**Bench organizer for wafer boats, static-dissipative**

**Who needs it and why**
- Small wafer labs and pilot lines keep several lots on one bench. Boats get mixed up, knocked or charged.
- They want an open-fronted organizer with nine compartments, each showing its lot.

**What it must hold**
- Nine loaded 25-slot boats for wafers up to 100 mm: 143 mm long, 115 mm wide and 108 mm high.
- Hand tools up to 160 mm long.
- Up to 2 kg in any compartment, for months. Floors may sag 1 mm at most.
- A lot label on 12 mm tape at each compartment.

**Where it stands**
- On a flat, earthed bench mat, in a space 450 mm wide, 450 mm high and 220 mm deep.
- Where there is headroom, a second full unit may stand on top.
- One person moves it when empty: 5.5 kg at most.

**Environment and standards**
- ISO 14644-1 class 7 cleanroom, indoors; up to 45 °C in transport.
- Wiped often with isopropyl alcohol (IPA) and deionized water. Dirt must wipe straight out of each compartment.
- Every surface under 10^9 ohms to the mat, as IEC 61340-5-1 asks of work surfaces, in dry air too.
- Contents visible from the front, the sides and above.

**Business**
- 200 a year.
- Works cost up to €250 each; no more than €3,000 for tooling.

**Maker**
- A cleanroom-furniture firm with metal and plastics shops: welding, machining, bending, forming, routing, bonding and painting. Suppliers offer moulding, casting, extrusion, printing and stock plastics and metals.

**Design reasoning**

**What the boats and the bench fix**

Four rows of 108 mm boats with five 4.5 mm panels need 454.5 mm, which is over the 450 mm height. Three rows of three fit. Boats set crosswise would take 3 × 143 + 4 × 4.5 = 447 mm of the width, or 1 mm of play each. I put them in lengthwise.

Each cubby is 129.5 mm wide and high, which leaves 14.5 mm of side play. The inside depth is 186 mm, set by the 160 mm tools rather than the boats. The case comes to 406.5 × 406.5 × 190.5 mm.

Load cases:
- 20 N in each cubby, so 60 N on each shelf.
- A full second unit on top: (4.85 + 18) kg × 9.81 = 224 N, taken as 230 N.
- Lowest uprights: 230 + 2 × 60 + about 25 N of own weight = 375 N.

**A clear case that doesn't hold charge**

| Construction | Result at the brief's limits |
|---|---|
| Injection-moulded clear plastic | The mould alone would far exceed €3,000 |
| Welded stainless sheet, 1.2 mm | Opaque; 0.77 m² weighs about 7.3 kg |
| Acrylic sheet with an antistatic wash | IPA can craze the acrylic and wipes off the wash |
| Dissipative-faced polycarbonate sheet | Works, but costs more for strength that isn't needed |
| **Dissipative-faced PVC sheet, cemented** | Clear, stands IPA, needs no mould |

I take PVC. Stresses here are a few MPa at most, so the cost aim rules out polycarbonate. The sheet is good to 54 °C. Its faces measure 10^6 to 10^8 ohms per square and don't rely on humidity.

**One sheet thickness for every panel**

| Sheet | Mass | Web between opposite 1 mm grooves | Sag, 20 N on one bay |
|---|---|---|---|
| 3 mm | about 3.2 kg | 1 mm | 0.45 mm |
| **4.5 mm** | **4.85 kg** | **2.5 mm** | **0.13 mm** |
| 6 mm | about 6.5 kg | 4 mm | 0.06 mm |

The sag is 5FL³/384EI, with L = 129.5 mm, a 187 mm deep shelf and E = 3,000 MPa. It ignores any help from the back. The 6 mm sheet breaks the mass limit and the 3 mm sheet leaves too thin a web. Even if long loading cuts the stiffness to a third, 4.5 mm sheet sags about 0.4 mm.

**Shelves run through, dividers carry them**

A bare shelf between the sides, with loose partitions, would sag about 12 mm under 60 N. The dividers therefore have to carry load.

An egg-crate of half-slotted panels needs only two tall dividers. But each shelf would be cut through over half its depth, and there it would hang on cement in shear. I run both shelves unbroken from side to side and stand two row-high dividers in each row, in line above each other. Load then goes down in compression.

One lowest divider buckles at about π²EI/L² = 2,450 N, so it could take the whole 375 N alone. A side takes half a bay's share, 375 / 6 = 62.5 N, taken as 65 N. Even with no shelf to brace its 399.5 mm height, it would buckle only at about 260 N. With creep, at a third of the stiffness, these limits fall to about 820 N and 87 N. The shelf's 2.5 mm web lies directly between dividers. If it took a full bay's bending moment, the stress would be 20 × 129.5 / 8 / 195 = 1.7 MPa.

The back covers the full outline and keeps the open grid square.

**Seams through a layer that cement won't bond**

Solvent cement doesn't take on the dissipative layer, so every seam needs a routed floor. If I have to rout there anyway, the cut can also locate the panel:
- Dados are 1 mm deep and 4.9 mm wide, with 0.2 mm of play at each flank. Rebates are as deep but open at the rim, and 4.7 mm wide.
- Lands for rods and strip ends are 0.3 mm deep.
- Every floor is cut from one datum face of its panel. The sheet varies by 0.2 mm, but the stack doesn't: 3 × 131.5 + 2 × 2.5 = 399.5 mm, the height of a side.

Cement fills the play flush, and also the round dado ends that run 2.45 mm out in front of the dividers, so no gutter holds dirt. Screws would add heads and holes to clean.

**A label face that leaves the boat room**

A 4.5 mm panel edge can't take 12 mm tape. A strip 15.5 mm high hangs under the front edge of the top and of each shelf, flush with the front. With the 3.5 mm of panel edge above it, the label face is 19 mm high. The strip drops 14.5 mm below the ceiling, so the entry is 115 mm high. It also makes an L section that stiffens the panel's front edge. A strip at the floor would block wiping.

**The rear seam**

A boat pushed home tries to part the back from the shelves. A triangular rod with 6 mm legs sits in the corner under the top and each shelf. It adds about 5.5 mm of bond on the back to the 4.5 mm panel edge. The floors stay free of rods.

**Two holes for wall screws**

Two empty units, one on the other, tip backward at 95 N × 78 mm / 813 mm = 9 N at the top, and forward at 95 N × 112.5 mm / 813 mm = 13 N. A stack therefore stands against a wall, and each unit is screwed to it through two 5 mm holes in the back. They sit in the middle of the two upper outer cubbies, 337 mm up, where a long screwdriver goes straight in. One empty unit alone tips at the same forces, so it takes the screws too.

If someone pulls the top forward with 50 N, the upper unit's screws hold 50 × 406.5 / 337 = 60 N, or 30 N each. A strip of the back half a bay wide would carry that alone at 30 × 129.5 / 4 / 219 = 4.4 MPa. Even trebled at the edge of the hole, that is 13 MPa, against about 50 MPa for PVC. The screw heads take up a little of the 26 mm of depth that the longest tools leave free, and they drain through the dissipative face that they bear on.

**A path to the mat**

Cut edges, cement and rods insulate, so each floor would be an island. A 20 micron conductive lacquer, 10^6 ohms per square, covers them and joins the faces to the underside, which lies flat on the mat. For the top middle floor:
- Across the floor: 10^8 × 186 / 129.5 = 1.4 × 10^8 ohms.
- Along the shelf's edge and down both sides: 10^6 × (200 / 3.5 + 268 / 4.5) / 2 = 0.6 × 10^8 ohms.

That makes 2 × 10^8 ohms. Feet would break the contact, so there are none.

**Pieces and processes at 200 a year**

| Piece | Count | Material | Process and what it asks |
|---|---|---|---|
| Back | 1 | PVC, dissipative faces | Routed; a true rectangle, since it squares the case; two holes for wall screws |
| Base, top | 1 each | same | Routed from one size of blank; grooves wider than a 4 mm cutter |
| Left and right side | 1 each | same | Routed; mirror images with square edges |
| Shelf | 2 | same | Routed on both faces; upper and lower dados in line |
| Divider | 6 | same | Routed; outside corners only |
| Label strip | 3 | same | Routed; flat, with no bend to crack the coating |
| Corner rod | 3 | clear PVC | Sawn from extruded triangular rod, ends faced |

PVC isn't laser-cut, because it gives off hydrogen chloride. Sheet, triangular rod, cement and lacquer are bought. The case itself has no fasteners. Two stainless pan-head screws, 4.5 mm thick, come in the box for the wall; the plugs follow the buyer's wall.

**Built from the top down**

1. Lay the back flat and cement the top into its rebate.
2. Lay in a corner rod, set two dividers over it and add the label strip.
3. Drop the next shelf into its dado in the back, against the dividers. Repeat steps 2 and 3 for the middle row, and step 2 for the lowest.
4. Close both sides over the shelf, strip and rod ends.
5. Put the base on last.
6. Strike off the cement, let it cure, then lacquer edges, seams and rods.

No piece has to enter between two fixed ones.

**Check against the brief**

| Target | Verdict |
|---|---|
| Nine boats, 143 × 115 × 108 mm | Met: entry 129.5 × 115 mm, inside depth 186 mm |
| Tools of 160 mm | Met: 186 mm |
| 2 kg each, sag under 1 mm | Met by calculation: 0.13 mm at first, about 0.4 mm allowed for creep |
| 12 mm label tape | Met: 15.5 mm strip |
| Space 450 × 450 × 220 mm | Met: 406.5 × 406.5 × 190.5 mm |
| Full unit on top | Met for strength: 375 N against 820 N for one divider, 65 N against 87 N for a side, both with creep. Tipping: met by calculation where both units are screwed to a wall, with 30 N on each upper screw at a 50 N pull; not met on a bench without a wall |
| 5.5 kg | Met: 4.85 kg |
| 45 °C | Met: sheet good to 54 °C |
| Visible contents | Met from the front; from the sides and above, every panel is clear, but full outer cubbies hide those behind them, so not fully met. Question to the buyer before release: is the front view enough for those? |
| Wipes straight out | No lip at any floor; whether the cement dries flush in the dados is to be tried, and where it sinks it must be topped up before lacquering |
| Class 7, repeated IPA wiping | To be tested |
| Under 10^9 ohms to the mat | To be tested; estimate 2 × 10^8 from the farthest floor of a single unit, more for a stacked one |
| €250 each, €3,000 tooling | Not costed; served by PVC, one sheet thickness and no moulds. Prices for the coated sheet and a timed build are needed before release |

Trade-offs, of which the stack, the charge path and the cost stay open:
- A stack needs a wall that takes screws, and is filled from the bottom. The screw heads and holes are places to wipe, and the fixing is still to be tried on two empty units. On a bench without a wall a stack can fall either way, so there the need is missed: a tie between the units and down to the bench has to be worked out for that bench and its mat, and the model that follows doesn't have one. A single empty unit needs the tie to the bench as well.
- Boats for 100 mm wafers that stand over 115 mm loaded won't enter.
- The charge path depends on the lacquer, which must be measured and touched up.
- There are 65 cemented seams, so hand work is the main cost risk.

design.py (build123d, millimetres) builds the pieces and their assembly, and ends with product, the parts list, where each made piece names the folder of its shop programs. Its other words: bodies: what moves as one, the first standing still; joins: how the copies of a body hold; order: each copy with the way it comes from, and how far; carries: the load of its use; yearly: how many are made in a year; spec: the ratings, loads, sizes and flows of such a product.

FILE: design.py
from build123d import *


# Nine-cubby wafer boat organizer. The open front faces +x, and the width runs along y.
# Charge drains from the panels' dissipative faces, along the lacquered edges, round to the base's underside
# and into a grounded mat: about 2e8 ohm from the farthest floor, against a limit of 1e9
ROWS = 3
COLUMNS = 3
CUBBY = 129.5  # inside width and height; the label strip lowers the entry to 115
DEPTH = 190.5  # takes a 25-slot boat, 143 long
SHEET = 4.5  # bought within 0.2
LABEL_EDGE = 19  # 3/4 in: a label strip with the panel edge above it
ROD_LEG = 6  # triangular rod
WALL_HOLE = 5  # for a 4.5 mm screw that keeps a stacked unit from tipping

# Cement doesn't take on the dissipative layer, so every seam lies on a routed floor. The panels are housed
# in dados (rebates, at a rim), which locate them; rods and the strips' ends lie on shallow lands. All floors are cut
# from one datum face of their panel, so that the sheet's scatter goes into the play and not into the stack.
DADO_DEPTH = 1
LAND_DEPTH = 0.3
PLAY = 0.2  # at each flank; the cement fills it flush

PITCH = CUBBY + SHEET
WIDTH = COLUMNS * PITCH + SHEET
HEIGHT = ROWS * PITCH + SHEET
DADO = SHEET + 2 * PLAY
SEAT = SHEET - DADO_DEPTH  # sheet left under a dado
LAND_SEAT = SHEET - LAND_DEPTH  # and under a land
STEP = DADO_DEPTH - LAND_DEPTH
PANEL_DEPTH = DEPTH - SEAT
SPAN = WIDTH - 2 * SEAT  # of the shelves
LAND_SPAN = WIDTH - 2 * LAND_SEAT  # of the strips and rods
SIDE_HEIGHT = HEIGHT - 2 * SEAT
DIVIDER_HEIGHT = CUBBY + 2 * DADO_DEPTH
DIVIDER_DEPTH = PANEL_DEPTH - LAND_SEAT  # ends behind the label strip
STRIP_HEIGHT = LABEL_EDGE - SEAT
ROD_SECTION = [(0, 0), (0, ROD_LEG), (-ROD_LEG, 0)]
ROD_LAND = STEP + ROD_LEG + PLAY
ROD_CLIP = STEP + ROD_LAND  # the corner that a rod takes of a divider or side
ROD_HEEL = 2 * STEP - PLAY  # the part of that corner behind the rod

# Places, from the middle of a panel or of a row.
STRIP_OFFSET = (PANEL_DEPTH - SHEET) / 2
STRIP_RISE = (DIVIDER_HEIGHT - STRIP_HEIGHT) / 2
ROD_OFFSET = (PANEL_DEPTH - ROD_LAND) / 2
ROD_RISE = (DIVIDER_HEIGHT - ROD_LAND) / 2


def make_back():
    with BuildPart() as back:
        with BuildSketch():
            Rectangle(WIDTH, HEIGHT)
        extrude(amount=-SHEET)
        with BuildSketch():  # the grid of dados that squares the case
            with GridLocations(PITCH, 0, COLUMNS + 1, 1):
                Rectangle(DADO, HEIGHT)
            with GridLocations(0, PITCH, 1, ROWS + 1):
                Rectangle(WIDTH, DADO)
        extrude(amount=-DADO_DEPTH, mode=Mode.SUBTRACT)
        with BuildSketch():  # lands for the corner rods
            with Locations((0, ROD_RISE)), GridLocations(0, PITCH, 1, ROWS):
                Rectangle(WIDTH, ROD_LAND)
        extrude(amount=-LAND_DEPTH, mode=Mode.SUBTRACT)
        with BuildSketch():  # holes for wall screws, in the middle of the upper outer cubbies
            with Locations((0, (ROWS - 1) / 2 * PITCH)), GridLocations((COLUMNS - 1) * PITCH, 0, 2, 1):
                Circle(WALL_HOLE / 2)
        extrude(amount=-SHEET, mode=Mode.SUBTRACT)
    return back.part


def make_base():
    """Front edge at -y."""
    with BuildPart() as base:
        with BuildSketch():
            Rectangle(WIDTH, PANEL_DEPTH)
        extrude(amount=-SHEET)
        with BuildSketch():  # rebates for the sides and stopped dados for the dividers
            with GridLocations(COLUMNS * PITCH, 0, 2, 1):
                Rectangle(DADO, PANEL_DEPTH)
            with Locations((0, LAND_SEAT / 2)), GridLocations(PITCH, 0, COLUMNS - 1, 1):
                SlotCenterToCenter(DIVIDER_DEPTH, DADO, rotation=90)
        extrude(amount=-DADO_DEPTH, mode=Mode.SUBTRACT)
    return base.part


def make_top():
    """Underside up, front edge at -y."""
    with BuildPart() as top:
        add(make_base())
        with BuildSketch(), Locations((0, -STRIP_OFFSET)):  # rebate for the label strip
            Rectangle(WIDTH, DADO)
        extrude(amount=-DADO_DEPTH, mode=Mode.SUBTRACT)
        with BuildSketch(), Locations((0, ROD_OFFSET)):  # land for the corner rod
            Rectangle(WIDTH, ROD_LAND)
        extrude(amount=-LAND_DEPTH, mode=Mode.SUBTRACT)
    return top.part


def make_shelf():
    """Underside up, front edge at -y."""
    with BuildPart() as shelf:
        with BuildSketch():
            Rectangle(SPAN, PANEL_DEPTH)
        extrude(amount=-SHEET)
        with BuildSketch(Plane.XY, Plane.XY.offset(-SEAT)):  # stopped dados for the dividers on both faces
            with Locations((0, LAND_SEAT / 2)), GridLocations(PITCH, 0, COLUMNS - 1, 1):
                SlotCenterToCenter(DIVIDER_DEPTH, DADO, rotation=90)
        extrude(amount=-DADO_DEPTH, mode=Mode.SUBTRACT)
        with BuildSketch(), Locations((0, -STRIP_OFFSET)):  # rebate for the label strip
            Rectangle(SPAN, DADO)
        extrude(amount=-DADO_DEPTH, mode=Mode.SUBTRACT)
        with BuildSketch(), Locations((0, ROD_OFFSET)):  # land for the corner rod
            Rectangle(SPAN, ROD_LAND)
        extrude(amount=-LAND_DEPTH, mode=Mode.SUBTRACT)
    return shelf.part


def make_right_side():
    """Inner face up, front edge at +x."""
    with BuildPart() as side:
        with BuildSketch():
            Rectangle(PANEL_DEPTH, SIDE_HEIGHT)
        extrude(amount=-SHEET)
        with BuildSketch(), GridLocations(0, PITCH, 1, ROWS - 1):  # dados for the shelves
            Rectangle(PANEL_DEPTH, DADO)
        extrude(amount=-DADO_DEPTH, mode=Mode.SUBTRACT)
        with BuildSketch(), GridLocations(0, PITCH, 1, ROWS):  # lands for the ends of the strips and rods
            with Locations((STRIP_OFFSET, STRIP_RISE)):
                SlotCenterToCenter(STRIP_HEIGHT, DADO, rotation=90)
            with Locations((-PANEL_DEPTH / 2, DIVIDER_HEIGHT / 2)):
                Polygon((0, -ROD_HEEL), (0, -ROD_CLIP), (ROD_CLIP, 0), (ROD_HEEL, 0), align=None)
        extrude(amount=-LAND_DEPTH, mode=Mode.SUBTRACT)
    return side.part


def make_left_side():
    return mirror(make_right_side(), about=Plane.YZ)


def make_divider():
    """The upper rear corner is clipped to sit on the corner rod."""
    # One row high, and housed in the back and the panels above and below
    with BuildPart() as divider:
        with BuildSketch() as outline:
            Rectangle(DIVIDER_DEPTH, DIVIDER_HEIGHT)
            chamfer(outline.vertices().group_by(Axis.X)[0].sort_by(Axis.Y)[-1], ROD_CLIP)
        extrude(amount=-SHEET)
    return divider.part


def make_label_strip():
    with BuildPart() as strip:
        with BuildSketch():
            Rectangle(LAND_SPAN, STRIP_HEIGHT)
        extrude(amount=-SHEET)
        with BuildSketch():  # lands for the dividers' front edges
            with GridLocations(PITCH, 0, COLUMNS - 1, 1):
                Rectangle(DADO, STRIP_HEIGHT)
        extrude(amount=-LAND_DEPTH, mode=Mode.SUBTRACT)
    return strip.part


def make_corner_rod():
    """Strengthens the seam under the rear edge of the top and of each shelf."""
    with BuildPart() as rod:
        with BuildSketch(Plane.YZ):
            Polygon(*ROD_SECTION, align=None)
        extrude(amount=LAND_SPAN / 2, both=True)
    return rod.part


if __name__ == "__main__":
    shelf, divider = make_shelf(), make_divider()
    strip, rod = make_label_strip(), make_corner_rod()
    panel_x = SEAT + PANEL_DEPTH / 2
    divider_x = SEAT + DIVIDER_DEPTH / 2
    divider_ys = [column * PITCH - WIDTH / 2 for column in range(1, COLUMNS)]
    ceilings = [row * PITCH for row in range(1, ROWS + 1)]
    middles = [z - CUBBY / 2 for z in ceilings]
    assembly = Compound(children=[
        Location((panel_x, 0, SHEET), (0, 0, 90)) * make_base(),  # Base-1
        Location((SHEET, 0, HEIGHT / 2), (90, 90, 0)) * make_back(),  # Back-1
        Location((panel_x, SHEET - WIDTH / 2, HEIGHT / 2), (90, 180, 0)) * make_left_side(),  # Left side-1
        Location((panel_x, WIDTH / 2 - SHEET, HEIGHT / 2), (90, 0, 0)) * make_right_side(),  # Right side-1
        Location((panel_x, 0, ceilings[-1]), (180, 0, 90)) * make_top(),  # Top-1
        *[Location((panel_x, 0, z), (180, 0, 90)) * shelf for z in ceilings[:-1]],  # Shelf
        *[Location((divider_x, y, z), (90, 0, 0)) * divider for z in middles for y in divider_ys],  # Divider
        *[Location((DEPTH - SHEET, 0, z + STRIP_RISE), (90, -90, 0)) * strip for z in middles],  # Label strip
        *[Location((LAND_SEAT, 0, z + LAND_DEPTH), (180, 0, 90)) * rod for z in ceilings],  # Corner rod
    ])

CUBBY_LOAD = 20  # newtons
STACK_LOAD = 230  # a second, full unit
SIDES = ["Left side-1", "Right side-1"]
DECKS = ["Base-1", *[f"Shelf-{row}" for row in range(1, ROWS)], "Top-1"]


def dividers_of(row):
    return [f"Divider-{(row - 1) * (COLUMNS - 1) + n}" for n in range(1, COLUMNS)]


def seams():
    """Every pair that is solvent-cemented."""
    pairs = [(panel, "Back-1") for panel in SIDES + DECKS]
    pairs += [(deck, side) for deck in DECKS for side in SIDES]
    for row in range(1, ROWS + 1):
        floor, ceiling = DECKS[row - 1], DECKS[row]
        strip, rod = f"Label strip-{row}", f"Corner rod-{row}"
        pairs += [(divider, to) for divider in dividers_of(row) for to in (floor, ceiling, strip, rod, "Back-1")]
        pairs += [(strip, to) for to in (ceiling, *SIDES)]
        pairs += [(rod, to) for to in (ceiling, *SIDES, "Back-1")]
    return pairs


def row_steps(row):
    """The ceiling drops into its dado in the back; the rod is laid in that corner, and the dividers go over it."""
    return [
        {"put": [DECKS[row]], "path": [[2 * DADO_DEPTH, 0, 0], [0, 0, -30], [DEPTH, 0, 0]]},
        {"put": [f"Corner rod-{row}"], "from": [1, 0, -1], "travel": 2 * DEPTH},
        {"put": dividers_of(row), "from": [1, 0, -1], "travel": 2 * DEPTH},
        {"put": [f"Label strip-{row}"], "from": [1, 0, 0], "travel": 30},
    ]


product = {
    "name": "Static-dissipative 9-cubby wafer boat organizer",
    "yearly": 200,
    # The rods are plain clear PVC, lacquered. The panels are faintly blue PVC sheet, bought with a dissipative
    # layer on both faces (1e6 to 1e8 ohm a square); the grade is listed by its core
    "pieces": {
        "Base": {"folder": "base", "material": "PVC", "finish": "clear"},
        "Back": {"folder": "back", "material": "PVC", "finish": "clear"},
        "Left side": {"folder": "left_side", "material": "PVC", "finish": "clear"},
        "Right side": {"folder": "right_side", "material": "PVC", "finish": "clear"},
        "Top": {"folder": "top", "material": "PVC", "finish": "clear"},
        "Shelf": {"folder": "shelf", "material": "PVC", "finish": "clear"},
        "Divider": {"folder": "divider", "material": "PVC", "finish": "clear"},
        "Label strip": {"folder": "label_strip", "material": "PVC", "finish": "clear"},
        "Corner rod": {"folder": "corner_rod", "material": "PVC", "finish": "clear"},
    },
    "bodies": {"case": ["Base-1"]},
    "joins": [[a, b, "glue"] for a, b in seams()],
    # The back lies flat and the rows are built from the top down, so that no piece goes in between two fixed ones.
    "order": [
        {"put": ["Back-1"]},
        *[step for row in range(ROWS, 0, -1) for step in row_steps(row)],
        {"put": ["Left side-1"], "from": [0, -1, 0], "travel": 30},
        {"put": ["Right side-1"], "from": [0, 1, 0], "travel": 30},
        {"put": ["Base-1"], "from": [0, 0, -1], "travel": 30},
    ],
    "carries": [
        *[{"on": [floor], "newtons": COLUMNS * CUBBY_LOAD} for floor in DECKS[:-1]],
        {"on": ["Top-1"], "newtons": STACK_LOAD},
    ],
    "spec": {
        "size": [DEPTH, WIDTH, HEIGHT],
        "grams": 4850,
        "wafer": 100,  # at most, and only in a boat
        "range_c": [10, 54],
        "mates": [  # plain flat faces, to no standard
            ["Base-1", "bench face", [DEPTH / 2, 0, 0], [0, 0, -1]],
            ["Top-1", "stacking face", [DEPTH / 2, 0, HEIGHT], [0, 0, 1]],
            ["Back-1", "wall face", [0, 0, HEIGHT / 2], [-1, 0, 0]],
            *[[DECKS[row], "boat floor", [DEPTH / 2, (column - (COLUMNS - 1) / 2) * PITCH, row * PITCH + SHEET], [0, 0, 1]]
              for row in range(ROWS) for column in range(COLUMNS)],
        ],
    },
}
